**Background**

Makers of small electrical and mechanical goods want to automate assembly, testing and pick-and-place at benches where people now work. They need a compact four-axis SCARA robot arm: two links that swing level, and a tool that also moves up and down and turns about an upright axis. It stands on a pedestal beside the work and runs from a separate controller.

**Goals**

- Reach 500 mm, stroke 200 mm, payload 6 kg.
- Work from 180 mm out to full reach, over at least 240° round the base. The tool end must get down to the mounting face.
- Repeatability ±0.02 mm.
- Tool speed with the arm stretched 6 m/s; lift 1 m/s; tool rotation 2,000°/s.
- With the power off, 6 kg must not sink.
- A runaway at full speed and load must be stopped mechanically. Only cheap parts may need renewal afterwards.
- A main joint's motor can be changed without taking the arm off the base.

**Constraints**

- 1,500 a year; works cost under €5,000 without controller.
- Mass at most 25 kg, so that one person can lift it.
- Height at most 650 mm at any position. Base with its sockets, without cables, within 330 x 220 mm.
- Mounting: four M8 on 150 x 150 mm.
- Tool seat: 20 mm h7, hollow.
- Twelve signal wires, two 6 mm and two 4 mm air tubes run from the base to the outer arm.
- Supply 230 V; motors 900 W in all.
- Dry indoor use, IP20.
- The maker is a robot builder with a machine shop. Its plastics tools open straight, without lifters. Assembly is by hand.

# The design

## What 6 kg at half a metre asks

I split the reach into 225 and 275 mm. With the elbow at ±145°, the tool comes in to √(225² + 275² − 2·225·275·cos 35°) = 158 mm. The shoulder turns ±132°.

Stretched, the arm has an estimated inertia of 3.13 kg m² about the shoulder, of which the payload is 6 × 0.5² = 1.5. About the elbow it is 0.82 kg m². At 420°/s and 700°/s the tool moves at 7.33 × 0.5 + 12.2 × 0.275 = 7.0 m/s. A runaway then carries ½ × 3.13 × 7.33² = 84 J at the shoulder and 61 J at the elbow.

## Where the lift, the motors and the cables go

| Choice | Alternative | Why it loses |
|---|---|---|
| Lift only the tool shaft | Lift the whole arm on a column | About 14 kg of arm plus 6 kg weigh 196 N; shaft and payload weigh 65 N |
| Elbow motor on the elbow | Motor in the base, belt through the link | Its 0.95 kg adds 0.95 × 0.225² = 0.05 kg m², under 2%; a long belt adds give |
| Strain wave reducers | Planetary gears | One arc minute of play is 0.15 mm at 500 mm |
| Cables in an outside conduit | Cables through the joints | The motor shafts fill the reducers' centres; hollow units need the motors set aside on belts |
| Roll through two belt stages | A single stage | 10.8:1 from 20 teeth needs 216 teeth, 206 mm across, in an arm 126 mm wide at its hub |
| | A third strain wave reducer | It costs more than four turned pulleys and two belts |

## Two joints without play

Each motor stands on its joint's axis and drives a 50:1 strain wave unit, whose crossed roller bearing carries the arm.

| Axis | Motor | Rated / peak | Against the need |
|---|---|---|---|
| Shoulder | 400 W | 48 / 127 N m | 127 / 3.13 = 41 rad/s², full speed in 0.18 s |
| Elbow | 200 W | 24 / 72 N m | 72 / 0.82 = 88 rad/s², full speed in 0.14 s |
| Lift | 200 W, brake | 150 / 450 N | 65 N of weight |
| Roll | 100 W, brake | 3.2 / 6.8 N m | A tool and load of 0.05 kg m² reach full speed in 41.9 × 0.05 / 6.8 = 0.31 s |

The elbow motor runs at 700 / 360 × 60 × 50 = 5,833 rpm, so I specify motors for 6,000.

The shoulder motor sits in a centring flange of 61.97 mm in the adapter's 62 mm bore. The wave generator passes that bore, so motor and generator come out downward while the reducer stays bolted.

## Stopping 84 joules

There is room for only 1.4 cm³ of buffer, in which rubber can't take 84 J. Instead, a steel dog keyed into the link meets a lug on the adapter through a slug of soft aluminium, 9.5 mm across. The shoulder's slug is 20 mm long. Upset by 6 mm at about 165 MPa, it takes 1,418 mm³ × 165 MPa × ln(20/14) = 83 J. The elbow's 14 mm slug takes 61 J in 4.4 mm.

The force ends at about 17 kN, or 820 N m at 49 mm radius. Four 4 mm dowels pass it from adapter to casting: 820 / (4 × 0.0485) = 4.2 kN each, which is 132 MPa on 8 mm of hole and 336 MPa of shear in the dowel. Soft pins could yield at that, so these are hardened (ISO 8734). The drives' own peak gives only 37 MPa in a slug, so normal work leaves it alone.

## One shaft that lifts and turns

A 20 mm ball screw spline has two nuts. Turning the upper nut lifts the shaft; turning both rolls it. This saves a second guide, but the controller must correct the lift whenever the tool turns.

- **Length:** 38 tool end + 18 collar + 206 travel + 142 between the stop faces + 3 buffer + 13 collar = 420 mm.
- **Lift:** 20 mm lead and a 48:32 belt. Peak thrust needs 450 × 0.02 / 2π / 1.5 = 0.95 N m at the motor before losses. The motor can give twice that, so the amplifier limits its current.
- **Roll:** 96:20 and 36:16 teeth. The last belt is 5 mm pitch and 20 mm wide, because the motor's full 9.7 N m would pull 9.7 / 0.0286 = 339 N. The amplifier limits the roll to 6.8 N m, or 238 N.
- **Holding:** 6.6 kg puts 0.21 N m on the upper nut and 0.14 on its motor. I specify a brake for more than twice that. The same 0.21 N m tries to turn the shaft, and the roll motor's brake holds it through 10.8:1.

## Fifteen lines to a moving elbow

Power, brake, encoder and earth leads, user wires and air tubes share one 34 mm conduit from the base to a swivel over the elbow. The swivel turns up to 180° either way. Over at least 0.85 m of loose lead that is about 210° a metre, within the 360° of torsion cable. A rubber bush grips every lead at each end of this free length.

## Pieces at 1,500 a year

| Pieces | Material | Process and what it asks |
|---|---|---|
| Base, inner link, arm frame, nose pan | Aluminium A356 | Gravity die casting, milled: draft, 1.5 mm of stock on machined faces |
| Arm cover, five bosses | PC-ABS | Moulded. Bosses under the leaning wall would be undercuts, so they are moulded apart and cemented in |
| Adapters, centring flange, pulleys, countershaft housing | Aluminium 6061-T6 | Turned |
| Nut carrier, mastering bracket and post | Aluminium 6061-T6 | Milled |
| Stop dogs; slugs | Steel C45; aluminium 3003-H14 | Milled; turned |
| Countershaft | 42CrMo4 | Turned, key seats milled |
| Collars, notch pins | Stainless steel 303 | Turned |
| Panels, legs, tray, motor plates | Steel S235 or DC01 | Laser cut, bent where needed, zinc plated |
| Link lid; pulley rims | Aluminium 5052-H32; 6061-T6 | Laser cut; the rims' bores reamed |

Cost decides the castings. A link milled from solid starts as a block of 351 x 126 x 68 mm, or 8.1 kg, most of it chips. Pressure die casting needs dearer dies than this volume repays.

Motors, reducers, ball screw spline, belts, bearings, conduit and connectors are bought.

## Building it and getting back in

1. Both reducers, dogs, slugs and adapters go on the link, then the elbow motor.
2. The base goes on from below, and the shoulder motor follows.
3. The outer arm is built on the bench. The large pulleys have no rims, so the spline pulley slides up into its belt. A jack screw tensions that belt; slotted plates tension the other two.
4. The outer arm is bolted on, then legs, cover, top panel and connector plate.

## Verdict against the brief

The model that follows still lacks the stops, the cure for the bent shaft, the turret's sleeve and the pan's wider relief called for below; they hold up the release.

| Target | Verdict |
|---|---|
| Reach, stroke, payload | Met: 500 mm, 200 mm; 6 kg once the reducers' tilt ratings are confirmed |
| Inner radius, swing | Met: 158 mm, 264° |
| Tool down to the mounting face | Met: 43 mm below it |
| Repeatability ±0.02 mm | To be tested |
| Speeds | Met by the ratios: 7.0 m/s, 1.1 m/s, 2,400°/s. Missed with 6 kg on all but the top 30 mm of the stroke: at 7.0 m/s it pulls sideways with about 700 N, fully lowered 0.29 m below the lower nut, and these 203 N m bend the hollow shaft at 340 MPa, where spline makers allow about 100; at 6 m/s that is kept only down to 0.29 × 100 / 340 × (7 / 6)² = 0.12 m, and the raised tool end is already at 0.09 m. So the controller slows the arm as the shaft goes down, and keeps the load's sideways pull times its depth, in driving and braking, within 203 × 100 / 340 = 60 N m. Fully lowered, 6 kg may then have 60 / 0.29 / 6 = 34 m/s² instead of 117, which with both joints slowed alike leaves 7.0 × √(34 / 117) = 3.8 m/s; to be tested. The ball grooves, left out of these sums, weaken the shaft further, so the 30 mm, 60 N m and 3.8 m/s must be reworked with its maker's section modulus |
| No sinking | Met with the specified brakes |
| Runaway | Missed for the tool's rotation, which has a brake but no stop, where the folded arm meets the conduit, and for a lowered shaft with 6 kg. The rotation needs a stop that leaves it its ±355°, and a buffer for ½ × 0.05 × 41.9² = 44 J; its room has to be worked out. On the lowered shaft the elbow's stop throws the load with about 820 / 0.82 × 0.275 × 6 = 1,650 N, which at 0.29 m is 800 MPa and bends a dear part; a stronger shaft has to be found, or a softer stop, for whose longer way the elbow must fold less: it has 1.5° left, and the 180 mm asked for needs only 140° of fold. Otherwise shoulder and elbow are to be tested: by calculation the slugs take the arm's energy, but a shoulder motor that still pushes adds up to 127 × 0.12 = 15 J, and the blow also puts about 17 kN sideways on the reducer's bearing, whose static rating must cover it. The lift's 3 mm buffers to be tested |
| Motor change | Met; for the shoulder motor the robot comes off its pedestal |
| Mass | Met: 20 kg, and about 1 kg more with the conduit and its leads |
| Height | Met for the shaft: 580 mm on its upper stop. The conduit's crest, 555 mm with the arm forward, is to be tested with the arm swung back |
| Base | Met: 296 x 192 mm |
| Mounting, tool seat, services | Met: four M8 on 150 x 150 mm; 20 mm h7 with a 14 mm bore; twelve wires, two 6 mm and two 4 mm tubes |
| Supply, motors | Met: 230 V; 400 + 200 + 200 + 100 = 900 W |
| IP20 | Missed with the shaft fully lowered: its upper collar then lies below the rear of the turret's 40.6 mm bore, and a 12.5 mm ball can fall into the arm. A sleeve in the cover must carry the bore down to the collar |
| Cost | Not costed: quotes and shop times must show it under €5,000; castings, belt-driven roll and the straight-opening cover tool serve it |

Weak spots; those that need a change or a proof stay open until then:

- The last roll belt would pull 339 N of its 357 N, and the lift belt 125 of 135 N, if their motors gave their full torque. If either belt fails, the shaft comes down with its load, so the amplifier limits the roll motor too: 238 N leaves a service factor of 357 / 238 = 1.5, and the lift motor, held to 2.7 of its 4.8 A, pulls 125 × 2.7 / 4.8 = 70 N, which leaves 135 / 70 = 1.9. The belt maker has to confirm both.
- After a crash the shoulder stands at 140°, only 2° before the link meets the conduit, and the elbow at 151°, 1.5° before the link meets the nose pan. The 15 J of a motor that still pushes would halve the shoulder's 2°, so the crash test must show that the conduit stays clear.
- With the shoulder at 132° and the elbow folded 145° the same way, the outer arm would run into the conduit. The controller bars such poses; the tool is then behind the base, outside the 240° asked for. A runaway would still crush the conduit and its power leads, so a buffered stop must catch the folded arm first; where it can stand has to be worked out.
- The pinion's lower rim has 1.5 mm of air in the pan, and the countershaft can be shifted by as much to tension its belt. At the very end of that adjustment the rim would touch, so the pan's 33 mm relief has to be milled wider.
- Changing the first roll belt means taking out the lift drive and mastering lift and roll again.
- The lift's peak thrust puts 450 × 0.5 = 225 N m of tilt on the shoulder bearing and 450 × 0.275 = 124 N m on the elbow's, and lifting adds the arm's own weight. The supplier's ratings must confirm both.

design.py (build123d, millimetres) builds the pieces and their assembly, and ends with product, the parts list, where each made piece names the folder of its shop programs. Its other words: bodies: what moves as one, the first standing still; joins: how the copies of a body hold; joints: a tree, each at 0 in the pose drawn; stops: copies that meet at the end of a range; couples: gears, screws, belts and cables; cables: drawn only; order: each copy with the way it comes from, and how far; show: about six seconds of the product at work; stands: false if it is held, hung or bolted down; mounted: what a wall, door or bench holds; edge: stands at a table's edge; yearly: how many are made in a year; spec: the ratings, loads, sizes and flows of such a product; drives: what moves each axis; tools: tool points with their payload; unit: two parts of one bought reducer or screw. Part 1 of 4:

FILE: design.py
"""Four-axis SCARA robot: 500 mm reach, 200 mm stroke, 6 kg."""
import functools
import math

from build123d import *


# ---- Axes. Heights are above the floor; the base and the link lie about A1, the outer arm about A2.
L1, L2, STROKE = 225, 275, 200
A1_RANGE, A2_RANGE, A4_RANGE = 132, 145, 355
OVERRUN, OVERTRAVEL = 1, 3  # from the controller's limits to the buffers: degrees on A1 and A2, mm on A3
A1_NOW, A2_NOW, A3_NOW, A4_NOW = -6, 4.5, -55, 65
HUB_R = 63

# ---- Shop standards
PITCH = {3: 0.5, 4: 0.7, 5: 0.8}
CLEAR = {3: 3.4, 4: 4.5, 5: 5.5, 8: 9}
HEAD_D = {3: 5.5, 4: 7, 5: 8.5, 8: 13}
SINK_D = {3: 6.5, 4: 7.5, 5: 10}
CLINCH_D = {3: 4.2, 4: 5.4}
WASHER, FLOOR_WASHER = (4.3, 9, 0.8), (8.4, 16, 1.6)
LOCK_WASHER = {3: (3.2, 5.5, 0.45), 4: (4.3, 7, 0.5), 5: (5.3, 9, 0.6)}  # ribbed and dished, under the screws that clamp too little metal to keep their preload
PLAY, LEAD_IN, POINT = 0.03, 0.5, 140
DOWEL_D, DOWEL_L = 4, 10
STOCK, DRAFT, CAST_R = 1.5, 2, 2
UP = (Align.CENTER, Align.CENTER, Align.MIN)
DOWN = (Align.CENTER, Align.CENTER, Align.MAX)


def bolt_circle(count, d, start=0):
    return [polar(d / 2, start + 360 * k / count) for k in range(count)]


def polar(r, angle):
    return r * math.cos(math.radians(angle)), r * math.sin(math.radians(angle))


def both_sides(*points):
    return [(x, side * y) for x, y in points for side in (1, -1)]


def at_height(points, z):
    return [(x, y, z) for x, y in points]


# ---- Base: a cone that runs into a box with leaning sides. Rows: height, cone radius, half width of the box.
REAR_X, DECK_Z, NECK_Z, NECK_R, WAIST_R = 162, 155, 175, 62.3, 120
BASE_PARTING, RELIEF_Z, CEILING_Z, REAR_WALL = 12, 3, 148, 10
BASE_SKIRT = [(-STOCK, 91, 83), (3, 93.5, 83.2), (7.5, 95.3, 83.4), (BASE_PARTING, 96, 83.6)]
BASE_SIDE = [(BASE_PARTING, 96, 83.6), (60, 86, 73), (105, 76, 63.5), (130, 70, 58.5), (147, 66.3, 55.3)]
BASE_EDGE = [(147, 66.3, 55.3), (151, 65.6, 53.6), (154, 65.1, 50), (DECK_Z, 64.9, 46.5)]
BASE_ROOM = [(-5, 88, 76), (BASE_PARTING, 87.4, 75.4), (32, 84, 71.5), (105, 69, 56.5), (CEILING_Z, 59, 48)]  # the wall stays even down to the skirt
FLOOR_BOLTS, FOOT_BOSS_R = both_sides((-47, 75), (103, 75)), 8  # four M8 on 150 x 150; the rear two are in, and the front two are left to the site
FLOOR_PINS, FLOOR_PIN_D, FLOOR_PIN_DEEP = both_sides((91, 74)), 6, 7
RELIEFS, FRONT_RELIEF = [(-22, 69), (130, 180)], 46
RECESS_R, BULGE_R, FOOT_Z, FOOT_SPOT_D, FOOT_PAD = 10, 17, 13.5, 17, 1
NECK_BLEND = (14, 50, 6)  # it fades out toward the sides: offset, radius and size
MASTER_R, MASTER_FLAT, BASE_BOSS_Z = 75, 60, 171
TONGUE_HALF, TONGUE_TIP, TONGUE_Z, SLOT_W, GLAND_X, BEND_RELIEF = 35, 86, 154, 45, 130, 3
DECK_SCREWS = [(92, 0), *both_sides((138, 29))]
WINDOW = [(10, 66), (147, 46)]  # height, half width
PLATE_SCREWS = [(side * y, z) for y, z in ((44, 142), (55, 75), (64, 16)) for side in (1, -1)]
EARTH_STUDS = [(76, 13), (-76, 13)]
BASE_EARTH = polar(48, 300)  # under the shoulder's seat, where a driver reaches it from below with the tray in place

# ---- Shoulder and elbow: size 25 and size 20 hat-type strain wave units with crossed roller bearings
SHOULDER = dict(d=110, ring_circle=102, screw=4, spline_d=85, spline_circle=77, pilot=68, flex=63, spline_h=12, h=34, hat_ring=92, sink=8.5,
                stop=A1_RANGE + OVERRUN, buffer=20, buffer_at=21, key=20, dog_seat=3, dog_thread=11.5, bore=62, recess=4)
ELBOW = dict(d=90, ring_circle=84, screw=3, spline_d=70, spline_circle=62, pilot=54, flex=51, spline_h=10, h=29, hat_ring=75, sink=3.5,
             stop=A2_RANGE + OVERRUN, buffer=14, buffer_at=15, key=16, dog_seat=2, dog_thread=10, bore=50, recess=0)
RATIO = 50
MOTOR_1_Z, MOTOR_2_Z = 161, 259
ADAPTER_D, ADAPTER_FLANGE, ADAPTER_H, ADAPTER_SPIGOT, OPENING_D, MOUNT_FLANGE = 108, 10, 18, 2, 86, 11
ADAPTER_PLAY = 0.1  # H8/f7
# Four dowels, midway between the adapter's rim and the casting's opening, let each adapter in one way only, and pass a blow on its lug to the casting
ADAPTER_SCREWS, STOP_DOWEL_D, STOP_DOWEL_L = bolt_circle(6, 96, 30), 4, 16
ADAPTER_DOWELS = [polar((ADAPTER_D + OPENING_D) / 4, angle) for angle in (0, 60, 240, 300)]
BASE_DOWELS, ARM_DOWELS, STOP_DOWEL_HOLE = [(-x, -y) for x, y in ADAPTER_DOWELS], [(x, -y) for x, y in ADAPTER_DOWELS], STOP_DOWEL_L / 2 + 1
SEAL_D, SEAL_DEEP = 54, 1.15
# The shoulder's motor is centred by a flange of its own, and comes out with it and its wave generator while the reducer stays bolted
CENTRING_D, CENTRING_H, CENTRING_GROOVE = 80, 10, (60.4, 6.5, 7.8)
# Hard stops: a steel dog, keyed into the link, runs in a track of the adapter, and meets the lug that is left standing with a buffer of soft aluminium.
# The drives' peak torque (37 MPa) leaves a buffer as it is. At full speed and reach with 6 kg, rotors counted, A1 brings 84 J and A2 61 J: the buffer is upset at 165 MPa
# by 6 and 4.4 mm, and is then renewed. A1 so stands at 140 degrees and A2 at 151, before the link meets the conduit (142) or the pan (152.6).
# The force ends at 17 kN, or 820 N m: about 100 MPa on the link behind the three keys, 160 in the lug, and 135 round the dowels.
# The middle key locates the dog; the outer two stand 0.1 clear, and bear once its seat has given so far.
TRACK_R, TRACK_CORNER, LUG_TOP = 43, 2.1, 21
BUFFER_D, BUFFER_R, BUFFER_DIP, SPIGOT_D, SPIGOT_L = 9.5, 49, 2, 3, 3  # its spigot is pressed into the dog's nose
DOG_R, DOG_SPAN, DOG_NOSE_R, DOG_DIP = 55.7, 52, (43.5, 55), 7
DOG_FLAT, DOG_KEY_R, DOG_KEY_DIP, DOG_CORNER = 54, 60, 2.5, 2.1
SIDE_KEY, SIDE_KEY_PLAY, KEY_RELIEFS, KEY_RELIEF_W = (22, 34), 0.2, (51, 43.5), 4  # an outer key's two flanks, and the floors of the reliefs at their roots

# ---- Servo motors with 60 and 40 mm flanges
FRAME_60 = dict(side=60, spigot=50, spigot_h=3, circle=70, screw=5, flange=7, shaft=14, shaft_l=30, journal=17, step=6, rotor=29,
                bearing=(35, 10), key=(16, 5), key_top=9)
FRAME_40 = dict(side=40, spigot=30, spigot_h=2.5, circle=46, screw=4, flange=5, shaft=8, shaft_l=25, journal=8, step=2.5, rotor=18,
                bearing=(19, 6), key=(14, 2), key_top=4.8)
MOTOR_1 = dict(FRAME_60, case=85, brake=0, encoder=22, side_exit=0, seal=(28, 4))
MOTOR_2 = dict(FRAME_60, case=60, brake=0, encoder=22, side_exit=0, seal=(28, 4))
MOTOR_3 = dict(FRAME_60, case=60, brake=24, encoder=22, side_exit=-1, seal=None)
MOTOR_4 = dict(FRAME_40, case=58, brake=24, encoder=20, side_exit=1, seal=None)
KEY_W, KEYWAY_TOP = FRAME_60["key"][1], 9.3  # DIN 6885 key on a 14 mm shaft
HUB_END, CLAMP_WASHER = 31, (5.5, 20, 2)

# ---- Inner link
LINK_HUB_Z, LINK_UNDER, LINK_TOP, LINK_ELBOW_Z, LINK_DRAFT = 176, 193, 238, 244, 1.5
LINK_TOP_R, LINK_UNDER_R, LINK_PARTING, LINK_BLEND = 13, 4, 3.5, (-5, 57.8, 3.5)
LINK_BROW, LINK_CHIN = ((10, LINK_TOP), (70, 226)), ((-232, LINK_UNDER), (-295, 211))
LINK_BORE_D, LINK_PILOT, LINK_CEILING, LINK_FLOOR, LINK_FLAT_Z, LINK_BOSS_Z = 112, 6, 231, 203, 197, 242
CHUCK_RELIEF_D = 13.5  # flutes in the shoulder's bore, which let the chucks of drill and tap down to the ring's threads
SHOULDER_FACE = MOTOR_1_Z + ADAPTER_H + SHOULDER["h"]
ELBOW_FACE = MOTOR_2_Z - ADAPTER_H - ELBOW["h"]
LID_X, LID_HALF, LID_HUBS, LID_Z, LID_T, LID_LEDGE = (-210, -15), 57, (67, 59), 196.5, 1.5, 4
LID_SCREWS, RIB_T, RIB_Y = both_sides((-56, 50), (-179, 50)), 4.5, 18

# ---- Outer arm. Rows: height, inset from the seam's outline, reach of the nose, radius of its crown and of its corners.
ARM_HUB_Z, BELLY_Z, CHINE_Z, SEAM_Z, LIP_Z, COVER_Z, TURRET_Z = 245, 254, 272, 297, 300, 468, 433
NOSE_R, SIDE_R, LIP_INSET, FRAME_PARTING = 50.5, 1050, 3.6, LIP_Z + STOCK
FRAME_SIDE = [(FRAME_PARTING, -0.1, 326.4, 53.4, 47), (CHINE_Z, 0.7, 323.5, 51, 46), (BELLY_Z, 16, 308, 35.5, 30.5)]
CHINE_R, BELLY_R, BLEND_R = 12, 8, 5
FRAME_ROOM = [(FRAME_PARTING + 2, 5.9, 320.2, 47.2, 41), (275, 7, 317.5, 45, 40), (260, 20, 304, 31.5, 26.5)]
LIP = (SEAM_Z, LIP_INSET, 322.2, 49.4, 43.4)
COVER = [(SEAM_Z, 0, 326, 53, 47), (322, 1, 323.5, 54, 44), (345, 2.5, 316.5, 59, 39), (370, 4.5, 301.5, 75, 33),
         (393, 7, 281, 100, 28), (417, 10.5, 253, 130, 25), (437, 14, 225, 160, 23), (451, 17.5, 201, 180, 21),
         (460, 21, 181, 190, 20), (465.5, 24.5, 162, 200, 19), (COVER_Z, 28.5, 145, 200, 17)]
COVER_WALL, TURRET_D, TURRET_BORE = 3, 46, 40.6
COVER_SCREWS, COVER_SINK_Z, NOSE_SINK_Z = [(-319, 0), *both_sides((-196, 55.5), (-45, 59.5))], 288, 266
BOSS_R, BOSS_H, BOSS_W, BOSS_BACK, BOSS_LEAN, BOSS_DRAFT = 4, 12, 13, 4.3, 3, 1
INSERT_D, INSERT_L = 4, 5.7  # an M3 heat-set insert is drawn at the size of its hole; its knurl is 4.6
INSERT_HOLE = [(0, 0), (INSERT_D, 0), (INSERT_D, INSERT_L), (3.6, 10), (0, 10)]
# The nose and its pan. Rows: height, radius about the shaft, radius of the tail.
PAN_Z, PAN_UNDER, PAN_BOSS_Z, PAN_BOSS_D, TAIL_X = 241, 226, 217, 45, -227
NOSE = [(CHINE_Z + 5, 48.2, 52.9), (PAN_Z - STOCK, 40.7, 45.7)]
PAN = [(PAN_Z + 3, 41.7, 46.7), (231, 38.7, 43.7), (227.5, 36.7, 41.7), (PAN_UNDER, 33.5, 38.5)]
PAN_ROOM = [(PAN_Z + 5, 37.5, 42.5), (233, 35, 40), (230, 32.5, 37.5)]
PAN_SCREWS, PAN_SINK_Z = [(-312.5, 0), (-184.5, 0), *both_sides((-259, 39))], 236
PAN_DOWELS, PAN_BORE, PAN_RELIEF, POST_SEAT_Z = both_sides((-222, 41)), 24, (33, 228.5), 229
ARM_FLAT_Z = 266
# Inside the frame
SPLINE_SEAT_Z, NOSE_DECK_Z, ROLL_PAD_Z, HIGH_PAD_Z, PAD_W = 264, 274, 310, 329, 10
COUNTER_X, LIFT_X, ROLL_X = -206.9, -147.7, -75.4  # from the belts' lengths
# The housing's screws stand on the side that the belts lift, and clear of the lift belt; a key reaches them through the pulley's holes
COUNTER_HOLE, KEY_HOLES = 37, bolt_circle(6, 48, 90)
HOUSING_SCREWS = KEY_HOLES[:4]
FORK_X, FORK_R, FORK_TOP, FORK_FACE = -170, 9, 282, -164  # the fork in which a jack screw pulls the housing back
COUNTER_SCREWS = [(COUNTER_X + x, y) for x, y in HOUSING_SCREWS]
CARRIER_SCREWS, CARRIER_DOWELS = both_sides((-270, 38), (-249, 38)), both_sides((-259.5, 38))
LIFT_SCREWS = both_sides((LIFT_X - 17, 45), (LIFT_X + 17, 45))
ROLL_SCREWS = both_sides((ROLL_X - 12, 25), (ROLL_X + 12, 25))
LEG_X, EARTH_SCREW = -87, (-56, -45)
LEG_SCREWS = both_sides((LEG_X - 14, 45), (LEG_X + 14, 45))

# ---- Ball screw spline, 20 x 20, with two flanged rotary nuts
SHAFT_D, SHAFT_BORE, SHAFT_L, LEAD, TOOL_END = 20, 14, 420, 20, 38  # tool end 20 h7
SHAFT_Z, A3_STOPS = 157 + A3_NOW, [-STROKE - OVERTRAVEL - A3_NOW, OVERTRAVEL - A3_NOW]
SPLINE_GROOVES = (20, 160, 200, 340)
NUT_SEAT_D, NUT_FLANGE_D, NUT_FLANGE_T, NUT_RING_L, NUT_SCREWS = 48, 64, 6, 15, bolt_circle(6, 56, 30)
SPLINE_NUT = dict(d=36, end=-18, length=59, circle=30)
SCREW_NUT = dict(d=39.5, end=-16, length=45, circle=31)
CARRIER_T, CARRIER_R, CARRIER_HALF = 11, 34, 43
LOWER_COLLAR, UPPER_COLLAR = (36, 18), (37, 13)
COLLAR_SCREW_X, COLLAR_SEAT, SLIT = 14.4, 4, 1
STOP_RING_D, STOP_RING_T, STOP_RING_SEAT = 32, 3, 2
PIN_D, PIN_L, PIN_IN, PIN_ANGLE, PIN_Z = 6, 8, 5, 54, 13.5

# ---- Toothed belt drives
# Round-toothed belts, ISO 13050 H3M and H5M: pitch, pitch line over the pulley's tips, back, and the groove's depth, root radius and tip radius
H3M = dict(pitch=3, line=0.38, back=1.2, deep=1.3, root=0.9, tip=0.25)
H5M = dict(pitch=5, line=0.57, back=1.7, deep=2.15, root=1.55, tip=0.4)
# Roll 96:20 and 36:16, in all 10.8:1; lift 48:32. At their motors' full peak torque the belts pull 100, 339 and 125 N, and may pull 135, 357 and 135 N.
SMALL_TEETH, COUNTER_TEETH, PINION_TEETH, SPLINE_TEETH, LIFT_TEETH, SCREW_TEETH = (20, H3M), (96, H3M), (16, H5M), (36, H5M), (32, H3M), (48, H3M)
FIRST_BELT_W, SECOND_BELT_W, LIFT_BELT_W, RIM_T = 12, 20, 12, 1.5
SMALL_SEAT, SMALL_RIM, SMALL_FACE_W, SMALL_L, SMALL_SET_Z = 14.5, 24, 14, 23, 19
LIFT_SEAT, LIFT_RIM, LIFT_FACE_W = 24, 35, 13
PINION_SEAT, PINION_RIM, PINION_FACE_W, PINION_SINK = 18.5, 30, 21, (14.5, 4)
SEAT_L, BEAD, SMALL_KEYWAY_TOP = RIM_T + 1, 0.8, 5  # DIN 6885 keyway on an 8 mm shaft
LOW_PULLEY_Z, HIGH_PULLEY_Z, LIFT_PULLEY_Z = 232, 287.5, 306
COUNTER_D, JOURNAL_D, SHOULDER_D, BEARING_D, BEARING_W, HOUSING_Z, HOUSING_L = 10, 12, 16, 28, 8, 256, 30  # two 6001 bearings
COUNTER_KEY, KEY_SEAT_DEEP, COUNTER_KEYWAY_TOP, END_WASHER = (10, 3), 1.8, 6.4, (4.3, 14, 1.5)  # DIN 6885 keys on a 10 mm shaft
COUNTER_FACE, COUNTER_RECESS, KEY_HOLE_D = (2, 15), (20, 80, 7), 7.5
HOUSING_D, HOUSING_FLANGE_D, HOUSING_FLANGE_T, TENSION = 34, 58, 7, 3
END_PLAY = 0.3  # over the lower bearing's outer ring, so that the countershaft's end screws don't clamp through the balls
JACK_Z, JACK_THREAD = NOSE_DECK_Z + HOUSING_FLANGE_T / 2, 9
LIFT_PLATE, ROLL_PLATE = (64, 105, 5), (46, 63, 5)

# ---- Mastering fixtures
BRACKET_H, BRACKET_W, BRACKET_T, LUG_W, LUG_TIP, BRACKET_SCREW_Y, CLAMP_X = 13, 28, 5, 12, 89, 10.5, 83.5
BRACKET_1_Z, BRACKET_2_Z, GAUGE_D = 180, 250, 8
POST_ANGLE, POST_R, POST_W, POST_T, POST_BLOCK, POST_L, POST_SCREW_Y = -40, 39, 14, 6, 11, 32, 4

# ---- Connector plate and what it carries, as (y, z)
SHEET, BEND_R = 2, 2
PLATE = [(5, 71), (150, 50)]  # height, half width
REAR_AIR_6, REAR_AIR_4 = [(41, 117), (41, 93)], [(-41, 117), (-41, 93)]
SERVICE_SOCKET, USER_SOCKET, GAUGE_SOCKET = (0, 134), (0, 107), (-24, 107)
MOTOR_GLAND, DATA_GLAND = (-8, 54), (33, 56)
GLAND_PLATE = ((-35, 29), (49, 78))
GLAND_SCREWS = [(y, z) for y in (-30, 44) for z in (34, 73)]
TRAY_SCREWS = [(21, 22), (-21, 22)]
HATCH = [(-31, 43), (-22, 32), (36, 32), (45, 43), (45, 65), (38, 76), (-22, 76), (-31, 65)]  # behind the gland plate, for the plugs and the cell
TRAY_T, TRAY_Z, TRAY_TOP, TRAY_HALF, TRAY_FRONT, STANDOFF_L = 1.5, 12, 29, 47, 56, 8
BOARD_X, BOARD_SIZE, BOARD_T = 100, (80, 64), 1.6
BOARD_HOLES = both_sides((-35, 27), (35, 27))
BOARD_PLUGS = dict(data=(16, 27), encoder_1=(-35, -12), encoder_2=(-35, 12), encoder_3=(-27, 12), encoder_4=(-19, 12), cell=(-26, 27),
                   lamp=(27, -27), button=(19, -27), gauge=(11, -27), service=(-14, -27))
TRAY_EARTHS = dict(base=(63, -40), supply=(83, -40), arm=(132, -40))  # a stud for each earth wire
# The bracket that straddles the board, with the sockets of the controller's cables and the cell's holder
BRIDGE_X, BRIDGE_OUTLINE, BRIDGE_FOOT = 104, [(33.5, 34), (TRAY_HALF, 50), (42, 77)], 18
BRIDGE_STUDS, BASE_SOCKETS, CELL_HOLDER = both_sides((115, 40.5)), [(MOTOR_GLAND[0], MOTOR_GLAND[1] + dz) for dz in (-9, 9)], (29, 64)

# ---- Keyed and coded 18-pole connectors with latches
SOCKET_FLANGE, SOCKET_BODY, SOCKET_BACK, SHROUD_H, SOCKET_SCREWS = (47, 17, 3), (27, 12), 12, 7, [(-19.5, 0), (19.5, 0)]
HOOD, HOOD_TOP, CONTACTS, BARB = (27, 13), 16, (24, 9), 0.6
# Each pair has its coding rib and groove in a place of its own, so that no plug enters another's socket
CODING, CODING_RIB = dict(A=-9, B=-3, C=3, D=9), (2, 1.2)

# ---- Top panel and its legs
PANEL_X, PANEL_HALF, PANEL_T, RING_D, HARNESS_BORE = (-140, -12), 34, 4, 54, 26
PANEL_SCREWS, RING_SCREWS = both_sides((-130, 24), (-44, 24)), bolt_circle(4, 45, 45)
TOP_AIR_6, TOP_AIR_4 = [(-103, -14), (-76, 1)], [(-78, -16), (-60, -15)]
LAMP, TOP_SOCKET, BUTTON = (-105, 11), (-78, 20), (-56, 6)
LEG_W, LEG_FOOT, LEG_TAB, LEG_TAB_Y = 44, 52, 16, 18
# Each leg has a shelf with an upright socket, whose wires leave downward into free room. Over the plug, a tie clamps the leads to the leg in a rubber bush
SHELF_X, SHELF_L, SHELF_EDGE, SHELF_Z = -28, 50, 11, 394
GRIP, GRIP_Z, TIE_SLOT, TIE_SIZE, TIE_HEAD = (32, 15), 420, (2.5, 6), (1.2, 4.6), (7, 5)
BRACE_Z, BRACE_FLANGE, BRACE_SCREWS = (335, 425), 16, [(-99, 345), (-99, 415)]
BUSH_D, TUBE_BUSH_D, BUSH_L = 26.5, 19, 8
TUBE_BUSH, TIE_HALF, TIE_SCREWS = (-33, 0, 408), 12, both_sides((-32, 7))
CONDUIT_D, GLAND_H, ELBOW_Z, ELBOW_R, ELBOW_TURN, ELBOW_GRIP = 34, 33, 29, 32, 87, 56
TAG, TAG_TIE, TAG_PITCH, TAG_AT = (4, 16, 62), (1.2, 3.6), 50, (4.5, 250, 7.5)  # the conduit's tag: size, its ties, and its reach from the gland, height and lean
# What the conduit carries: diameter, place toward the outside of the arch, and across it
HARNESS = dict(motor_2=(6.5, -8, -3.5), motor_3=(6.5, 5, -7.5), motor_4=(6.5, -2.5, -8.5), brakes=(4, -1, -2.5), earth=(3, -10.5, 2),
               encoder_2=(4, -8, 6), encoder_3=(4, -2.5, 9.5), encoder_4=(4, 2, 6.5), lamp=(2.5, 5, 9.5), button=(2.5, 1.5, 10.5), user=(4.5, 7.5, 6),
               air_1=(6, -3, 3), air_2=(6, 4, 1), air_3=(4, 9.5, -3.5), air_4=(4, 10, 1.5))
# The places in the arm's bush of what goes on to the top panel
TO_PANEL = dict(lamp=(-5, 4.5), button=(4.5, 5.5), user=(0, 6), air_1=(-5.5, -0.5), air_2=(1.5, -1.5), air_3=(-2.5, -6), air_4=(6.5, 1.5))
# The places in the legs' bushes of what ends in the power plug and in the encoder plug
TO_POWER = dict(motor_2=(9.5, 3), motor_4=(3, 0), motor_3=(-4, 0), brakes=(-10.5, 3), earth=(-10.5, -1.5))
TO_ENCODERS = dict(encoder_2=(9, 0), encoder_4=(0, 0), encoder_3=(-9, 0))


# ======== Features and outlines that several pieces use
class Drilled(BasePartObject):
    """A hole down from the place; with point, it ends in the drill's cone."""

    def __init__(self, d, deep, point=False):
        tip = d / 2 / math.tan(math.radians(POINT / 2)) * point
        corners = [(0, 0, 0), (d / 2, 0, 0), (d / 2, 0, -deep), (0, 0, -deep - tip)]
        super().__init__(Solid.revolve(Face(Wire.make_polygon(corners)), 360, Axis.Z), mode=Mode.SUBTRACT)


class Tapped(BasePartObject):
    """A blind thread down from the place, drilled three pitches deeper."""

    def __init__(self, size, deep):
        core, end = (size - PITCH[size]) / 2, -deep - 3 * PITCH[size]
        corners = [(0, 0), (size / 2, 0), (size / 2, -deep), (core, -deep), (core, end), (0, end - core / math.tan(math.radians(POINT / 2)))]
        super().__init__(Solid.revolve(Face(Wire.make_polygon([(r, 0, z) for r, z in corners])), 360, Axis.Z), mode=Mode.SUBTRACT)


class Drafted(BasePartObject):
    """A boss, rib or core with round ends from z0 to z1, of radius r at z1, and wider toward z0 by the draft."""

    def __init__(self, r, z0, z1, length=0, rounded=False, mode=Mode.ADD):
        wide = r + abs(z1 - z0) * math.tan(math.radians(DRAFT))
        if length:
            body = Solid.make_loft([loop(z, -length / 2, size, length / 2, size).wire() for z, size in ((z0, wide), (z1, r))], ruled=True)
        else:
            body = Solid.make_cone(wide, r, abs(z1 - z0), Plane((0, 0, z0), z_dir=(0, 0, z1 - z0)))
        if rounded:
            body = body.fillet(CAST_R, [edge for edge in body.edges() if abs(edge.center().Z - z1) < 0.01])
        super().__init__(body, mode=mode)


class Turned(BasePartObject):
    """A half section revolved about the upright through the place."""

    def __init__(self, half_section, mode=Mode.ADD):
        super().__init__(Solid.revolve(half_section.face(), 360, Axis.Z), mode=mode)


def section(*corners):
    """The half section of a round piece, from (diameter, z) corners."""
    with BuildSketch(Plane.XZ) as sketch:
        with BuildLine():
            Polyline([(d / 2, z) for d, z in corners], close=True)
        make_face()
    return sketch.sketch


def tube(bore, d, z0, z1):
    return section((bore, z0), (d, z0), (d, z1), (bore, z1))


def cove(r, blend, z, way=1):
    """The half section of a blend between a face at z and a hub of radius r that rises from it (1) or hangs from it (-1)."""
    with BuildSketch(Plane.XZ) as sketch:
        with BuildLine():
            wall, foot = (r, z + way * blend), (r + blend, z - way * 0.1)
            RadiusArc(wall, foot, -way * (blend + 0.1))
            Polyline(foot, (0, foot[1]), (0, wall[1]), wall)
        make_face()
    return sketch.sketch


def level_edges(part, z):
    return [edge for edge in part.edges() if all(abs((edge @ along).Z - z) < 0.01 for along in (0, 0.5, 1))]


def hexagon(flats, z=0):
    with BuildSketch(Plane.XY.offset(z)) as sketch:
        RegularPolygon(flats / 2, 6, major_radius=False)
    return sketch.sketch


def toward(start, end, length):
    return Vector(start) + (Vector(end) - Vector(start)).normalized() * length


def crossing(a, radius_a, b, radius_b):
    """Where two circles cross, to the left of the line from a to b."""
    way = Vector(b) - Vector(a)
    along = (radius_a**2 - radius_b**2 + way.length**2) / (2 * way.length)
    return toward(a, b, along) + Vector(-way.Y, way.X).normalized() * math.sqrt(radius_a**2 - along**2)


def across(point):
    return Vector(point.X, -point.Y)


def loop(z, x0, r0, x1, r1):
    """The outline round two circles on the x axis."""
    lean = (r0 - r1) / (x1 - x0)
    normal = Vector(lean, math.sqrt(1 - lean**2))
    a, b = Vector(x0, 0) + normal * r0, Vector(x1, 0) + normal * r1
    with BuildSketch(Plane.XY.offset(z)) as sketch:
        with BuildLine():
            ThreePointArc(a, (x0 - r0, 0), across(a))
            Line(across(a), across(b))
            ThreePointArc(across(b), (x1 + r1, 0), b)
            Line(b, a)
        make_face()
    return sketch.sketch


def bent_strip(plane, corners, thickness):
    """The edge view of bent sheet, from the corners of its middle line."""
    with BuildSketch(plane) as sketch:
        with BuildLine():
            FilletPolyline(corners, radius=BEND_R + thickness / 2)
        trace(line_width=thickness)
    return sketch.sketch


def seat(d, z_mouth, z_floor):
    """A bore with a lead-in at its mouth."""
    lead = math.copysign(LEAD_IN, z_floor - z_mouth)
    return section((0, z_mouth), (d + 2 * LEAD_IN, z_mouth), (d, z_mouth + lead), (d, z_floor), (0, z_floor))


def facing_up(points, z):
    return [Pos(x, y, z) for x, y in points]


def facing_down(points, z):
    return [Pos(x, y, z) * Rot(180, 0, 0) for x, y in points]


def facing_rear(points, x):
    return [Pos(x, y, z) * Rot(0, 90, 0) * Rot(0, 0, 90) for y, z in points]


# ======== Base
def base_plan(z, r, half, rear=REAR_X + STOCK):
    waist = Vector(math.sqrt((r + WAIST_R) ** 2 - (half + WAIST_R) ** 2), half + WAIST_R)
    a, b, corner = toward((0, 0), waist, r), Vector(waist.X, half), Vector(rear, half)
    with BuildSketch(Plane.XY.offset(z)) as sketch:
        with BuildLine():
            ThreePointArc(a, (-r, 0), across(a))
            RadiusArc(across(a), across(b), WAIST_R)
            Polyline(across(b), across(corner), corner, b)
            RadiusArc(b, a, WAIST_R)
        make_face()
    return sketch.sketch


@functools.cache
def base_outside():
    """What the upper die leaves: the skin, the bolt recesses and the mouth of the reducer's seat."""
    with BuildPart() as outside:
        loft([base_plan(*row) for row in BASE_SKIRT], ruled=True)
        loft([base_plan(*row) for row in BASE_SIDE])
        loft([base_plan(*row) for row in BASE_EDGE])
        revolve(section((0, DECK_Z - 1), (2 * BASE_EDGE[-1][1] - 0.2, DECK_Z - 1), (2 * NECK_R + 1.6, 165), (2 * NECK_R, NECK_Z + STOCK), (0, NECK_Z + STOCK)), Axis.Z)
        with Locations((NECK_BLEND[0], 0)):
            Turned(cove(*NECK_BLEND[1:], DECK_Z))
        with Locations((MASTER_R - 7, 0)):
            Drafted(8.5, DECK_Z - 1, BASE_BOSS_Z + STOCK, length=16)
        with Locations(FLOOR_BOLTS[:2]):
            Drafted(FOOT_BOSS_R, BASE_PARTING, -STOCK)
        for x, y in FLOOR_BOLTS:
            with Locations(Location((x, y), math.degrees(math.atan2(y, min(x, 0))))):
                with Locations((15, 0)):
                    Drafted(RECESS_R - 0.5, 125, FOOT_Z - FOOT_PAD, length=30, mode=Mode.SUBTRACT)
        with Locations(FLOOR_BOLTS):
            Drafted(FOOT_BOSS_R - 0.2, FOOT_Z - FOOT_PAD, FOOT_Z + STOCK)
        Drafted(ADAPTER_D / 2 - STOCK - 0.5, NECK_Z + 5, MOTOR_1_Z + STOCK, rounded=True, mode=Mode.SUBTRACT)
        Drafted(OPENING_D / 2, NECK_Z, CEILING_Z, mode=Mode.SUBTRACT)
    return outside.part


@functools.cache
def base_room():
    """What the lower die takes out: the inside, and the reliefs between the four pads."""
    with BuildPart() as room:
        loft([base_plan(z, r, half, REAR_X - REAR_WALL - z / 40) for z, r, half in BASE_ROOM], ruled=True)
        fillet(room.faces().sort_by(Axis.Z)[-1].edges(), CAST_R)
        with Locations(FLOOR_BOLTS):
            Drafted(BULGE_R, CEILING_Z + 5, -8, mode=Mode.SUBTRACT)
        for plane, (a, b) in [*[(Plane.XZ, span) for span in RELIEFS], (Plane.YZ.offset(-150), (-FRONT_RELIEF, FRONT_RELIEF))]:
            with BuildSketch(plane):
                Polygon((a - 1, -5), (b + 1, -5), (b, RELIEF_Z - 0.2), (a, RELIEF_Z - 0.2), align=None)
            extrude(amount=110, both=True)
    return room.part


@functools.cache
def base_window():
    """What the side core takes out of the rear wall, round the lugs of the plate's screws."""
    (low, wide), (high, narrow) = WINDOW
    with BuildPart() as window:
        with BuildSketch(Plane.YZ.offset(REAR_X + STOCK)) as outline:
            Polygon((-wide, low), (wide, low), (narrow, high), (-narrow, high), align=None)
            with Locations(PLATE_SCREWS):
                Circle(6.5, mode=Mode.SUBTRACT)
            fillet(outline.vertices(), 1.5)
        extrude(amount=-REAR_WALL - 8, taper=DRAFT)
    return window.part


def tongue(z, margin=0):
    with BuildSketch(Plane.XY.offset(z)) as sketch:
        with Locations((TONGUE_TIP + TONGUE_HALF + 50, 0)):
            SlotCenterToCenter(100, 2 * (TONGUE_HALF + margin))
    return sketch.sketch


def make_base():
    with BuildPart() as base:
        add(base_outside())
        add(base_room(), mode=Mode.SUBTRACT)
        add(base_window(), mode=Mode.SUBTRACT)
        # Machined faces: pads, rear, neck and mastering boss
        with Locations((0, 0, -5), (0, 0, NECK_Z + 5)):
            Box(400, 250, 10, mode=Mode.SUBTRACT)
        with Locations((REAR_X + 5, 0, 90)):
            Box(10, 250, 200, mode=Mode.SUBTRACT)
        revolve(tube(2 * NECK_R + 1.4, 200, BASE_BOSS_Z, NECK_Z), Axis.Z, mode=Mode.SUBTRACT)
        with Locations((MASTER_R, 0, BASE_BOSS_Z)):
            Drilled(PIN_D, PIN_IN + 1.5, point=True)
        # Seat of the shoulder drive, screwed from inside, under a wider bore in which the buffers run
        revolve(seat(LINK_BORE_D, NECK_Z, MOTOR_1_Z + ADAPTER_FLANGE), Axis.Z, mode=Mode.SUBTRACT)
        revolve(seat(ADAPTER_D, MOTOR_1_Z + ADAPTER_FLANGE, MOTOR_1_Z), Axis.Z, mode=Mode.SUBTRACT)
        with Locations(at_height(ADAPTER_SCREWS, MOTOR_1_Z)):
            Drilled(CLEAR[5], MOUNT_FLANGE)
        with Locations(at_height(ADAPTER_SCREWS, MOTOR_1_Z - MOUNT_FLANGE)):
            Drilled(SINK_D[5] + 2, 5)
        with Locations(at_height(BASE_DOWELS, MOTOR_1_Z)):
            Drilled(STOP_DOWEL_D, STOP_DOWEL_HOLE, point=True)
        with Locations((*BASE_EARTH, MOTOR_1_Z)):
            Drilled(4, MOTOR_1_Z - CEILING_Z + 0.5)
        # Floor bolts and locating pins
        with Locations(at_height(FLOOR_BOLTS, FOOT_Z + 3)):
            Drilled(FOOT_SPOT_D, 3)
            Drilled(CLEAR[8], FOOT_Z + 3)
        with Locations(facing_down(FLOOR_PINS, 0)):
            Drilled(FLOOR_PIN_D, FLOOR_PIN_DEEP, point=True)
        # Seat of the connector plate's tongue, with a slot for the conduit gland
        extrude(tongue(TONGUE_Z, 0.5), amount=3, mode=Mode.SUBTRACT)
        with BuildSketch(Plane.XY.offset(DECK_Z)):
            with Locations((GLAND_X + 25, 0)):
                SlotCenterToCenter(50, SLOT_W)
        extrude(amount=WINDOW[1][0] - 3 - DECK_Z, mode=Mode.SUBTRACT)
        with Locations((REAR_X, 0, TONGUE_Z)):
            Box(2 * BEND_RELIEF, 2 * TONGUE_HALF + 1, 2 * BEND_RELIEF, mode=Mode.SUBTRACT)
        with Locations(at_height(DECK_SCREWS, TONGUE_Z)):
            Drilled(4, TONGUE_Z - CEILING_Z + 0.5)
        with Locations(facing_rear(PLATE_SCREWS + EARTH_STUDS, REAR_X)):
            Tapped(4, 7)
    return base.part


# ======== Inner link
def link_slab():
    with BuildSketch(Plane.XY.offset(LINK_UNDER)) as sketch:
        with Locations((-L1 / 2, 0)):
            SlotCenterToCenter(L1, 2 * HUB_R + 0.2)
    return sketch.sketch


def under_link(lift=0):
    """The side view of all that lies under the link, which curves up at the elbow."""
    (x0, z0), (x1, z1) = LINK_CHIN
    with BuildSketch(Plane.XZ) as sketch:
        with BuildLine():
            TangentArc((x0, z0 + lift), (x1, z1 + lift), tangent=(-1, 0))
            Polyline((x1, z1 + lift), (x1 - 60, z1 + lift), (x1 - 60, 120), (130, 120), (130, z0 + lift), (x0, z0 + lift))
        make_face()
    return sketch.sketch


@functools.cache
def link_outside():
    brow, rear = LINK_BROW
    top = LINK_ELBOW_Z + STOCK
    with BuildPart() as flare:
        with Locations((-L1, 0)):
            Turned(section((0, 215), (176, 215), (176, 226), (150, 233), (132, 239), (126, 241.5), (123.5, top), (0, top)))
        extrude(link_slab(), amount=top - LINK_UNDER + 1, taper=LINK_DRAFT, mode=Mode.INTERSECT)
    with BuildPart() as outside:
        extrude(link_slab(), amount=LINK_TOP - LINK_UNDER, taper=LINK_DRAFT)
        with BuildSketch(Plane.XZ):
            with BuildLine():
                TangentArc(brow, rear, tangent=(1, 0))
                Polyline(rear, (rear[0], LINK_TOP + 5), (brow[0], LINK_TOP + 5), brow)
            make_face()
        extrude(amount=70, both=True, mode=Mode.SUBTRACT)
        extrude(under_link(), amount=70, both=True, mode=Mode.SUBTRACT)
        rim = [edge for edge in outside.edges() if abs((edge @ 0).X - (edge @ 1).X) > 5 or not -L1 - 50 < (edge @ 0.5).X < 50]
        under = [edge for edge in rim if edge.bounding_box().max.Z < 215]
        fillet([edge for edge in rim if edge.bounding_box().min.Z > 215], LINK_TOP_R)
        fillet(under, LINK_UNDER_R)
        add(flare.part)
        widest = LINK_UNDER + LINK_PARTING
        revolve(section((0, LINK_HUB_Z - STOCK), (2 * NECK_R, LINK_HUB_Z - STOCK), (2 * HUB_R + 0.3, widest), (2 * HUB_R - 2, widest + 7), (0, widest + 7)), Axis.Z)
        with Locations((LINK_BLEND[0], 0)):
            Turned(cove(*LINK_BLEND[1:], LINK_UNDER, -1))
        with Locations((MASTER_R - L1 - 5, 0)):
            Drafted(7, LINK_TOP - 2, LINK_BOSS_Z + STOCK, length=10)
        # The elbow's pocket
        with Locations((-L1, 0)):
            Drafted(LINK_BORE_D / 2 - STOCK - 0.8, top + 2, ELBOW_FACE + LINK_PILOT + STOCK, rounded=True, mode=Mode.SUBTRACT)
            Drafted(ELBOW["d"] / 2 - STOCK - 0.3, top, ELBOW_FACE + STOCK, rounded=True, mode=Mode.SUBTRACT)
            Drafted(ELBOW["hat_ring"] / 2 - 3.5, top, LINK_FLOOR, rounded=True, mode=Mode.SUBTRACT)
    return outside.part


def lid_outline(z, inset, corner):
    with BuildSketch(Plane.XY.offset(z)) as sketch:
        with Locations((sum(LID_X) / 2, 0)):
            Rectangle(LID_X[1] - LID_X[0] - 2 * (inset + corner), 2 * (LID_HALF - inset - corner))
        for x, r in zip((0, -L1), LID_HUBS):
            with Locations((x, 0)):
                Circle(r + inset + corner, mode=Mode.SUBTRACT)
        offset(amount=corner)
    return sketch.sketch


@functools.cache
def link_room():
    """What the lower die takes out: the shoulder's pocket, and the span round its two ribs"""
    with BuildPart() as room:
        extrude(lid_outline(LINK_UNDER - 1, LID_LEDGE, 4), amount=LINK_CEILING - LINK_UNDER + 1, taper=DRAFT)
        fillet(room.faces().sort_by(Axis.Z)[-1].edges(), 2)
        with Locations(both_sides((-L1 / 2, RIB_Y))):
            Drafted(RIB_T / 2, LINK_CEILING + 1, LID_Z + 4, length=L1 - 100, mode=Mode.SUBTRACT)
        with Locations(LID_SCREWS):
            Drafted(5.5, LINK_CEILING + 1, LINK_UNDER + 1, mode=Mode.SUBTRACT)
        Drafted(SHOULDER["d"] / 2 - STOCK - 1, LINK_HUB_Z - 4, SHOULDER_FACE - STOCK, rounded=True)
        Drafted(SHOULDER["hat_ring"] / 2 - 4, LINK_HUB_Z, LINK_CEILING - 3, rounded=True)
    return room.part


def ring_holes(unit):
    return bolt_circle(12, unit["ring_circle"], 15)


def dog_holes(unit):
    return both_sides(*ring_holes(unit)[:2])


def free_holes(unit):
    """The ring's holes that the stop dog leaves free."""
    return ring_holes(unit)[2:-2]


def side_keys(reach, play):
    """The stop dog's two outer keys, as far out as the given radius. Their flanks are parallel to the middle key's."""
    near, far = SIDE_KEY
    with BuildSketch() as sketch:
        with Locations(both_sides((DOG_KEY_R, (near + far) / 2))):
            Rectangle(40, far - near - play)
        Circle(reach, mode=Mode.INTERSECT)
        fillet(sketch.vertices(), DOG_CORNER)
    return sketch.sketch


def key_pockets(unit):
    """Where the stop dog is keyed into the link's wall, in the reducer's coordinates."""
    reach = DOG_KEY_R + 0.2
    with BuildSketch(Plane.XY.offset(unit["spline_h"] + 0.5)) as sketch:
        with Locations((reach - 6, 0)):
            RectangleRounded(12, unit["key"], DOG_CORNER)
        add(side_keys(reach, 0))
    return sketch.sketch


# The reducers' coordinates in the link's; both dogs stand toward the span, where the wall is solid
SHOULDER_RING, ELBOW_RING = Pos(0, 0, MOTOR_1_Z + ADAPTER_H) * Rot(0, 0, 180), Pos(-L1, 0, MOTOR_2_Z - ADAPTER_H) * Rot(180, 0, 0)


def ring_threads(ring, unit, deep):
    """The places and depths of the threads for a reducer's ring."""
    return [([ring * place for place in facing_down(holes, unit["h"])], depth) for holes, depth in ((free_holes(unit), deep), (dog_holes(unit), unit["dog_thread"]))]


SHOULDER_THREADS, ELBOW_THREADS = ring_threads(SHOULDER_RING, SHOULDER, 9.5), ring_threads(ELBOW_RING, ELBOW, 7)


def bracket_holes(z):
    return [(side * BRACKET_SCREW_Y, z + BRACKET_H / 2) for side in (1, -1)]

def make_inner_link():
    with BuildPart() as link:
        add(link_outside())
        add(link_room(), mode=Mode.SUBTRACT)
        # Shoulder: the reducer's ring is screwed on from below
        with Locations((0, 0, LINK_HUB_Z)):
            Drilled(140, 5)
        revolve(seat(LINK_BORE_D, LINK_HUB_Z, SHOULDER_FACE - LINK_PILOT), Axis.Z, mode=Mode.SUBTRACT)
        revolve(seat(SHOULDER["d"], SHOULDER_FACE - LINK_PILOT, SHOULDER_FACE), Axis.Z, mode=Mode.SUBTRACT)
        with Locations(facing_down(ring_holes(SHOULDER), LINK_HUB_Z)):
            Drilled(CHUCK_RELIEF_D, SHOULDER_FACE - LINK_PILOT - LINK_HUB_Z)
        # Elbow: the reducer's ring is screwed on from above
        with Locations((-L1, 0)):
            with Locations((0, 0, LINK_ELBOW_Z + 5)):
                Drilled(140, 5)
            Turned(seat(LINK_BORE_D, LINK_ELBOW_Z, ELBOW_FACE + LINK_PILOT), mode=Mode.SUBTRACT)
            Turned(seat(ELBOW["d"], ELBOW_FACE + LINK_PILOT, ELBOW_FACE), mode=Mode.SUBTRACT)
            Turned(tube(2 * HUB_R, 180, LINK_BOSS_Z, LINK_ELBOW_Z + 5), mode=Mode.SUBTRACT)
            with Locations((MASTER_R, 0, LINK_BOSS_Z)):
                Drilled(PIN_D, PIN_IN + 1, point=True)
        # Threads of both rings, and the pockets of the stop dogs' keys
        for ring, unit, threads in ((SHOULDER_RING, SHOULDER, SHOULDER_THREADS), (ELBOW_RING, ELBOW, ELBOW_THREADS)):
            for places, deep in threads:
                with Locations(places):
                    Tapped(unit["screw"], deep)
            extrude(ring * key_pockets(unit), amount=-20, mode=Mode.SUBTRACT)
        # Seat of the lid
        extrude(lid_outline(LID_Z, -0.5, 5), amount=-5, mode=Mode.SUBTRACT)
        with Locations(facing_down(LID_SCREWS, LID_Z)):
            Tapped(3, 8)
        # Flat for the mastering bracket
        with Locations((MASTER_FLAT + 5, 0, LINK_FLAT_Z)):
            Box(10, 60, 30, align=DOWN, mode=Mode.SUBTRACT)
        with Locations(facing_rear(bracket_holes(BRACKET_1_Z), MASTER_FLAT)):
            Drilled(3, 6)
    return link.part


def make_link_lid():
    with BuildPart() as lid:
        extrude(lid_outline(0, 0, 5), amount=LID_T)
        with Locations(at_height(LID_SCREWS, LID_T)):
            Drilled(CLEAR[3], LID_T)
    return lid.part


# ======== Outer arm
SIDE_CENTRE = crossing((0, 0), SIDE_R - HUB_R, (-L2, 0), SIDE_R - NOSE_R)


def arm_corners(inset, reach, crown, corner):
    """Where the arcs of the arm's outline meet: hub to side, side to corner, corner to crown."""
    side_r, nose = SIDE_R - inset, Vector(crown - reach, 0)
    centre = crossing(SIDE_CENTRE, side_r - corner, nose, crown - corner)
    return toward(SIDE_CENTRE, (0, 0), side_r), toward(SIDE_CENTRE, centre, side_r), toward(nose, centre, crown)


def arm_plan(z, inset, reach, crown, corner):
    a, b, c = arm_corners(inset, reach, crown, corner)
    with BuildSketch(Plane.XY.offset(z)) as sketch:
        with BuildLine():
            ThreePointArc(across(a), (HUB_R - inset, 0), a)
            RadiusArc(a, b, inset - SIDE_R)
            RadiusArc(b, c, -corner)
            RadiusArc(c, across(c), -crown)
            RadiusArc(across(c), across(b), -corner)
            RadiusArc(across(b), across(a), inset - SIDE_R)
        make_face()
    return sketch.sketch


def nose_plan(z, r, tail_r):
    return loop(z, -L2, r, TAIL_X, tail_r)


def pads(screws, extra=0):
    """The middles and the length of the two pads under a pattern of screws."""
    xs = [x for x, _ in screws]
    return both_sides(((min(xs) + max(xs) + extra) / 2, screws[0][1])), max(xs) - min(xs) + extra


FRAME_PADS = [(*pads(CARRIER_SCREWS), HIGH_PAD_Z), (*pads(LIFT_SCREWS), HIGH_PAD_Z), (*pads(ROLL_SCREWS), ROLL_PAD_Z),
              (*pads(LEG_SCREWS, EARTH_SCREW[0] - LEG_SCREWS[2][0]), LIP_Z)]


@functools.cache
def frame_outside():
    """What the lower die leaves: band, chamfered belly, and hub and nose blended into it, with the pockets under the last two."""
    with BuildPart() as outside:
        loft([arm_plan(*row) for row in FRAME_SIDE], ruled=True)
        fillet(level_edges(outside.part, CHINE_Z), CHINE_R)
        fillet(level_edges(outside.part, BELLY_Z), BELLY_R)
        revolve(section((0, ARM_HUB_Z - STOCK), (122.6, ARM_HUB_Z - STOCK), (124.2, CHINE_Z + 8), (0, CHINE_Z + 8)), Axis.Z)
        fillet(outside.edges(Select.NEW), BLEND_R)
        loft([nose_plan(*row) for row in NOSE])
        fillet(outside.edges(Select.NEW), BLEND_R)
        Drafted(ADAPTER_D / 2 - STOCK - 0.5, ARM_HUB_Z - 5, MOTOR_2_Z - STOCK, rounded=True, mode=Mode.SUBTRACT)
        with BuildPart(mode=Mode.SUBTRACT) as pocket:  # room for the roll belt
            loft([nose_plan(PAN_Z - 3, 36, 41), nose_plan(SPLINE_SEAT_Z - 1, 35.2, 40.2)])
            fillet(pocket.faces().sort_by(Axis.Z)[-1].edges(), CAST_R)
            with Locations(PAN_SCREWS + PAN_DOWELS):
                Drafted(4.2, SPLINE_SEAT_Z, PAN_Z - 4, mode=Mode.SUBTRACT)
    return outside.part


@functools.cache
def frame_room():
    """What the upper die takes out, round the decks and pads that carry the drives"""
    with BuildPart() as room:
        loft([arm_plan(*row) for row in FRAME_ROOM], ruled=True)
        loft([nose_plan(258, 48, 54), nose_plan(NOSE_DECK_Z - 0.5, 47, 53)], mode=Mode.SUBTRACT)
        with Locations((COUNTER_X, 0)):
            Drafted(HOUSING_FLANGE_D / 2 + 1, 258, NOSE_DECK_Z + STOCK, mode=Mode.SUBTRACT)
        with Locations((FORK_X, 0)):
            Drafted(FORK_R, 258, FORK_TOP, mode=Mode.SUBTRACT)
        Drafted(58, 258, MOTOR_2_Z + MOUNT_FLANGE + 1, mode=Mode.SUBTRACT)
        with Locations(COVER_SCREWS):
            Drafted(6, 258, FRAME_PARTING + 3, mode=Mode.SUBTRACT)
        with Locations(both_sides((CARRIER_DOWELS[0][0], 44))):
            Drafted(6, 258, SEAM_Z - 2, length=18, mode=Mode.SUBTRACT)
        Drafted(OPENING_D / 2, SEAM_Z, MOTOR_2_Z - 4)
        with Locations((-L2, 0)):
            Drafted(NUT_SEAT_D / 2 - 2, SEAM_Z, SPLINE_SEAT_Z - 4)
        with Locations((COUNTER_X, 0)):
            Drafted(COUNTER_HOLE / 2 - 2, SEAM_Z, SPLINE_SEAT_Z - 4)
    return room.part


@functools.cache
def frame_pads():
    """The pads of the nut carrier, the two motor plates and the panel's legs"""
    with BuildPart() as standing:
        for middles, length, z in FRAME_PADS:
            with Locations(middles):
                Drafted(PAD_W / 2 - 0.5, NOSE_DECK_Z - 5 if middles[0][0] < TAIL_X else 259.5, z + STOCK, length=length)
    return standing.part


def make_arm_frame():
    with BuildPart() as frame:
        add(frame_outside())
        add(frame_room(), mode=Mode.SUBTRACT)
        # The ledge and the lip that take the cover
        with Locations((-L2 / 2, 0, LIP_Z)):
            Box(450, 160, 10, align=UP, mode=Mode.SUBTRACT)
        with BuildPart(mode=Mode.SUBTRACT):
            with Locations((-L2 / 2, 0, SEAM_Z)):
                Box(450, 160, 10, align=UP)
            extrude(arm_plan(*LIP), amount=10, mode=Mode.SUBTRACT)
        with Locations(at_height(COVER_SCREWS, LIP_Z)):
            Drilled(CLEAR[3], LIP_Z - NOSE_SINK_Z)
        with Locations(at_height(COVER_SCREWS[:1], NOSE_SINK_Z) + at_height(COVER_SCREWS[1:], COVER_SINK_Z)):
            Drilled(SINK_D[3], 50)
        # Pads of the drives and of the panel
        add(frame_pads())
        for middles, length, z in FRAME_PADS:
            with Locations(at_height(middles, z)):
                Box(length + PAD_W, PAD_W, 3, align=UP, mode=Mode.SUBTRACT)
        with Locations(at_height(CARRIER_SCREWS + LIFT_SCREWS, HIGH_PAD_Z) + at_height(ROLL_SCREWS, ROLL_PAD_Z) + at_height(LEG_SCREWS + [EARTH_SCREW], LIP_Z)):
            Tapped(4, 12)
        with Locations(at_height(CARRIER_DOWELS, HIGH_PAD_Z)):
            Drilled(DOWEL_D, DOWEL_L / 2 + 1.5, point=True)
        # Seat of the elbow drive, over a wider bore in which the buffers run
        with Locations((0, 0, ARM_HUB_Z)):
            Drilled(140, 5)
        revolve(seat(LINK_BORE_D, ARM_HUB_Z, MOTOR_2_Z - ADAPTER_FLANGE), Axis.Z, mode=Mode.SUBTRACT)
        revolve(seat(ADAPTER_D, MOTOR_2_Z - ADAPTER_FLANGE, MOTOR_2_Z), Axis.Z, mode=Mode.SUBTRACT)
        with Locations(at_height(ADAPTER_SCREWS, MOTOR_2_Z + MOUNT_FLANGE + 3)):
            Drilled(SINK_D[5] + 2, 3)
            Drilled(CLEAR[5], MOUNT_FLANGE + 3)
        with Locations(facing_down(ARM_DOWELS, MOTOR_2_Z)):
            Drilled(STOP_DOWEL_D, STOP_DOWEL_HOLE, point=True)
        # Seats of the spline nut and of the countershaft
        with Locations((-L2, 0)):
            with Locations((0, 0, SPLINE_SEAT_Z)):
                Drilled(NUT_FLANGE_D + 1, 2)
            Turned(seat(NUT_SEAT_D, SPLINE_SEAT_Z, NOSE_DECK_Z + 2), mode=Mode.SUBTRACT)
            with Locations(at_height(NUT_SCREWS, NOSE_DECK_Z)):
                Drilled(4, NOSE_DECK_Z - SPLINE_SEAT_Z)
        with Locations((COUNTER_X, 0, FORK_TOP)):
            Drilled(HOUSING_FLANGE_D + 5, FORK_TOP - NOSE_DECK_Z)
            Drilled(COUNTER_HOLE, FORK_TOP - PAN_Z)
        with Locations(at_height(COUNTER_SCREWS, NOSE_DECK_Z)):
            Drilled(4, NOSE_DECK_Z - SPLINE_SEAT_Z + 1.5)
        # Slot and face of the jack screw's fork
        with Locations((FORK_X, 0, JACK_Z - CLEAR[4] / 2)):
            Box(3 * FORK_R, CLEAR[4], FORK_R, align=UP, mode=Mode.SUBTRACT)
        with Locations((FORK_FACE + FORK_R / 2, 0, NOSE_DECK_Z - 1)):
            Box(FORK_R, 3 * FORK_R, 2 * FORK_R, align=UP, mode=Mode.SUBTRACT)
        # Face for the pan
        with Locations((TAIL_X - 20, 0, PAN_Z)):
            Box(160, 110, 5, align=DOWN, mode=Mode.SUBTRACT)
        with Locations(facing_down(PAN_SCREWS, PAN_Z)):
            Tapped(3, 8)
        with Locations(facing_down(PAN_DOWELS, PAN_Z)):
            Drilled(DOWEL_D, DOWEL_L / 2 + 1.5, point=True)
        # Flat for the mastering bracket
        with Locations((MASTER_FLAT + 5, 0, ARM_FLAT_Z)):
            Box(10, 60, 30, align=DOWN, mode=Mode.SUBTRACT)
        with Locations(facing_rear(bracket_holes(BRACKET_2_Z), MASTER_FLAT)):
            Drilled(3, 7.5)
    return frame.part


def panel_outline(z, margin=0):
    with BuildSketch(Plane.XY.offset(z)) as sketch:
        with Locations((sum(PANEL_X) / 2, 0)):
            RectangleRounded(PANEL_X[1] - PANEL_X[0] + 2 * margin, 2 * (PANEL_HALF + margin), 8 + margin)
        Circle(RING_D / 2 + margin)
    return sketch.sketch


@functools.cache
def cover_outside():
    with BuildPart() as outside:
        loft([arm_plan(*row) for row in COVER])
        with Locations((-L2, 0)):
            Turned(section((0, 350), (TURRET_D + 2.2, 350), (TURRET_D, TURRET_Z), (0, TURRET_Z)))
        fillet(outside.edges(Select.NEW), BLEND_R)
        extrude(panel_outline(COVER_Z - COVER_WALL - 2, 0.5), amount=10, mode=Mode.SUBTRACT)
    return outside.part


COVER_BOSSES = [Pos(x, y, LIP_Z) * Rot(0, 0, math.copysign(90 + math.degrees((SIDE_CENTRE.X - x) / SIDE_R), y) if y else 180) for x, y in COVER_SCREWS]


@functools.cache
def cover_room():
    """The inside: each row lies one wall under the skin."""
    rows = []
    for k, (z, inset, reach, crown, corner) in enumerate(COVER):
        below, above = COVER[max(k - 1, 0)], COVER[min(k + 1, len(COVER) - 1)]
        slope = math.atan2(below[2] - above[2], above[0] - below[0])
        drop = COVER_WALL * math.sin(slope) if k else 1
        side = COVER_WALL * (1 - 0.8 * math.sin(slope) * min((above[1] - below[1]) / (above[0] - below[0]), 1))
        rows.append((z - drop, inset + side, reach - COVER_WALL * math.cos(slope), crown - COVER_WALL, corner - COVER_WALL))
    with BuildPart() as room:
        loft([arm_plan(*row) for row in rows])
        with Locations((-L2, 0)):
            Turned(section((0, 345), (TURRET_BORE + 3.3, 345), (TURRET_BORE, TURRET_Z + 1), (0, TURRET_Z + 1)))
        fillet(room.edges(Select.NEW), BLEND_R + COVER_WALL / 2)
    return room.part


def boss_body(low=0, play=0):
    """A round boss on a flange, whose back, on the +x side, leans inward with the cover's wall."""
    spread = (BOSS_H - low) * math.tan(math.radians(BOSS_DRAFT)) + play
    with BuildPart() as body:
        with BuildSketch(Plane.XY.offset(low)):
            Circle(BOSS_R + spread)
            with Locations((BOSS_R, 0)):
                Rectangle(BOSS_R + 2 * spread, BOSS_W + 2 * spread)
        extrude(amount=BOSS_H - low, taper=BOSS_DRAFT)
        back_x, back_z = polar(1, BOSS_LEAN)
        split(bisect_by=Plane((BOSS_BACK, 0, 0), z_dir=(back_x, 0, back_z)), keep=Keep.BOTTOM)
    return body.part


def make_cover_boss():
    """A closed boss for a heat-set insert. Under the leaning wall it would be an undercut, so it is moulded apart and cemented into its seat.
    The screw clamps it to the frame's lip, and the cement carries only the cover's inertia"""
    with BuildPart() as boss:
        add(boss_body())
        revolve(section(*INSERT_HOLE), Axis.Z, mode=Mode.SUBTRACT)
    return boss.part


@functools.cache
def cover_core():
    """The inside, with five shallow seats that locate the bosses"""
    seat_room = boss_body(SEAM_Z - LIP_Z - 0.5, 0.1)
    with BuildPart() as core:
        add(cover_room())
        with Locations(COVER_BOSSES):
            add(seat_room)
    return core.part


def make_arm_cover():
    with BuildPart() as cover:
        add(cover_outside())
        add(cover_core(), mode=Mode.SUBTRACT)
    return cover.part


POST = Pos(-L2, 0, PAN_UNDER) * Rot(0, 0, POST_ANGLE)
POST_HOLES = both_sides((POST_R - POST_T / 2, POST_SCREW_Y))
POST_SCREWS = [tuple((POST * Pos(x, y)).position)[:2] for x, y in POST_HOLES]


@functools.cache
def pan_outside():
    with BuildPart() as outside:
        loft([nose_plan(*row) for row in PAN], ruled=True)
        with Locations((-L2, 0)):
            Drafted(PAN_BOSS_D / 2 - 0.3, PAN_UNDER + 1, PAN_BOSS_Z)
    return outside.part
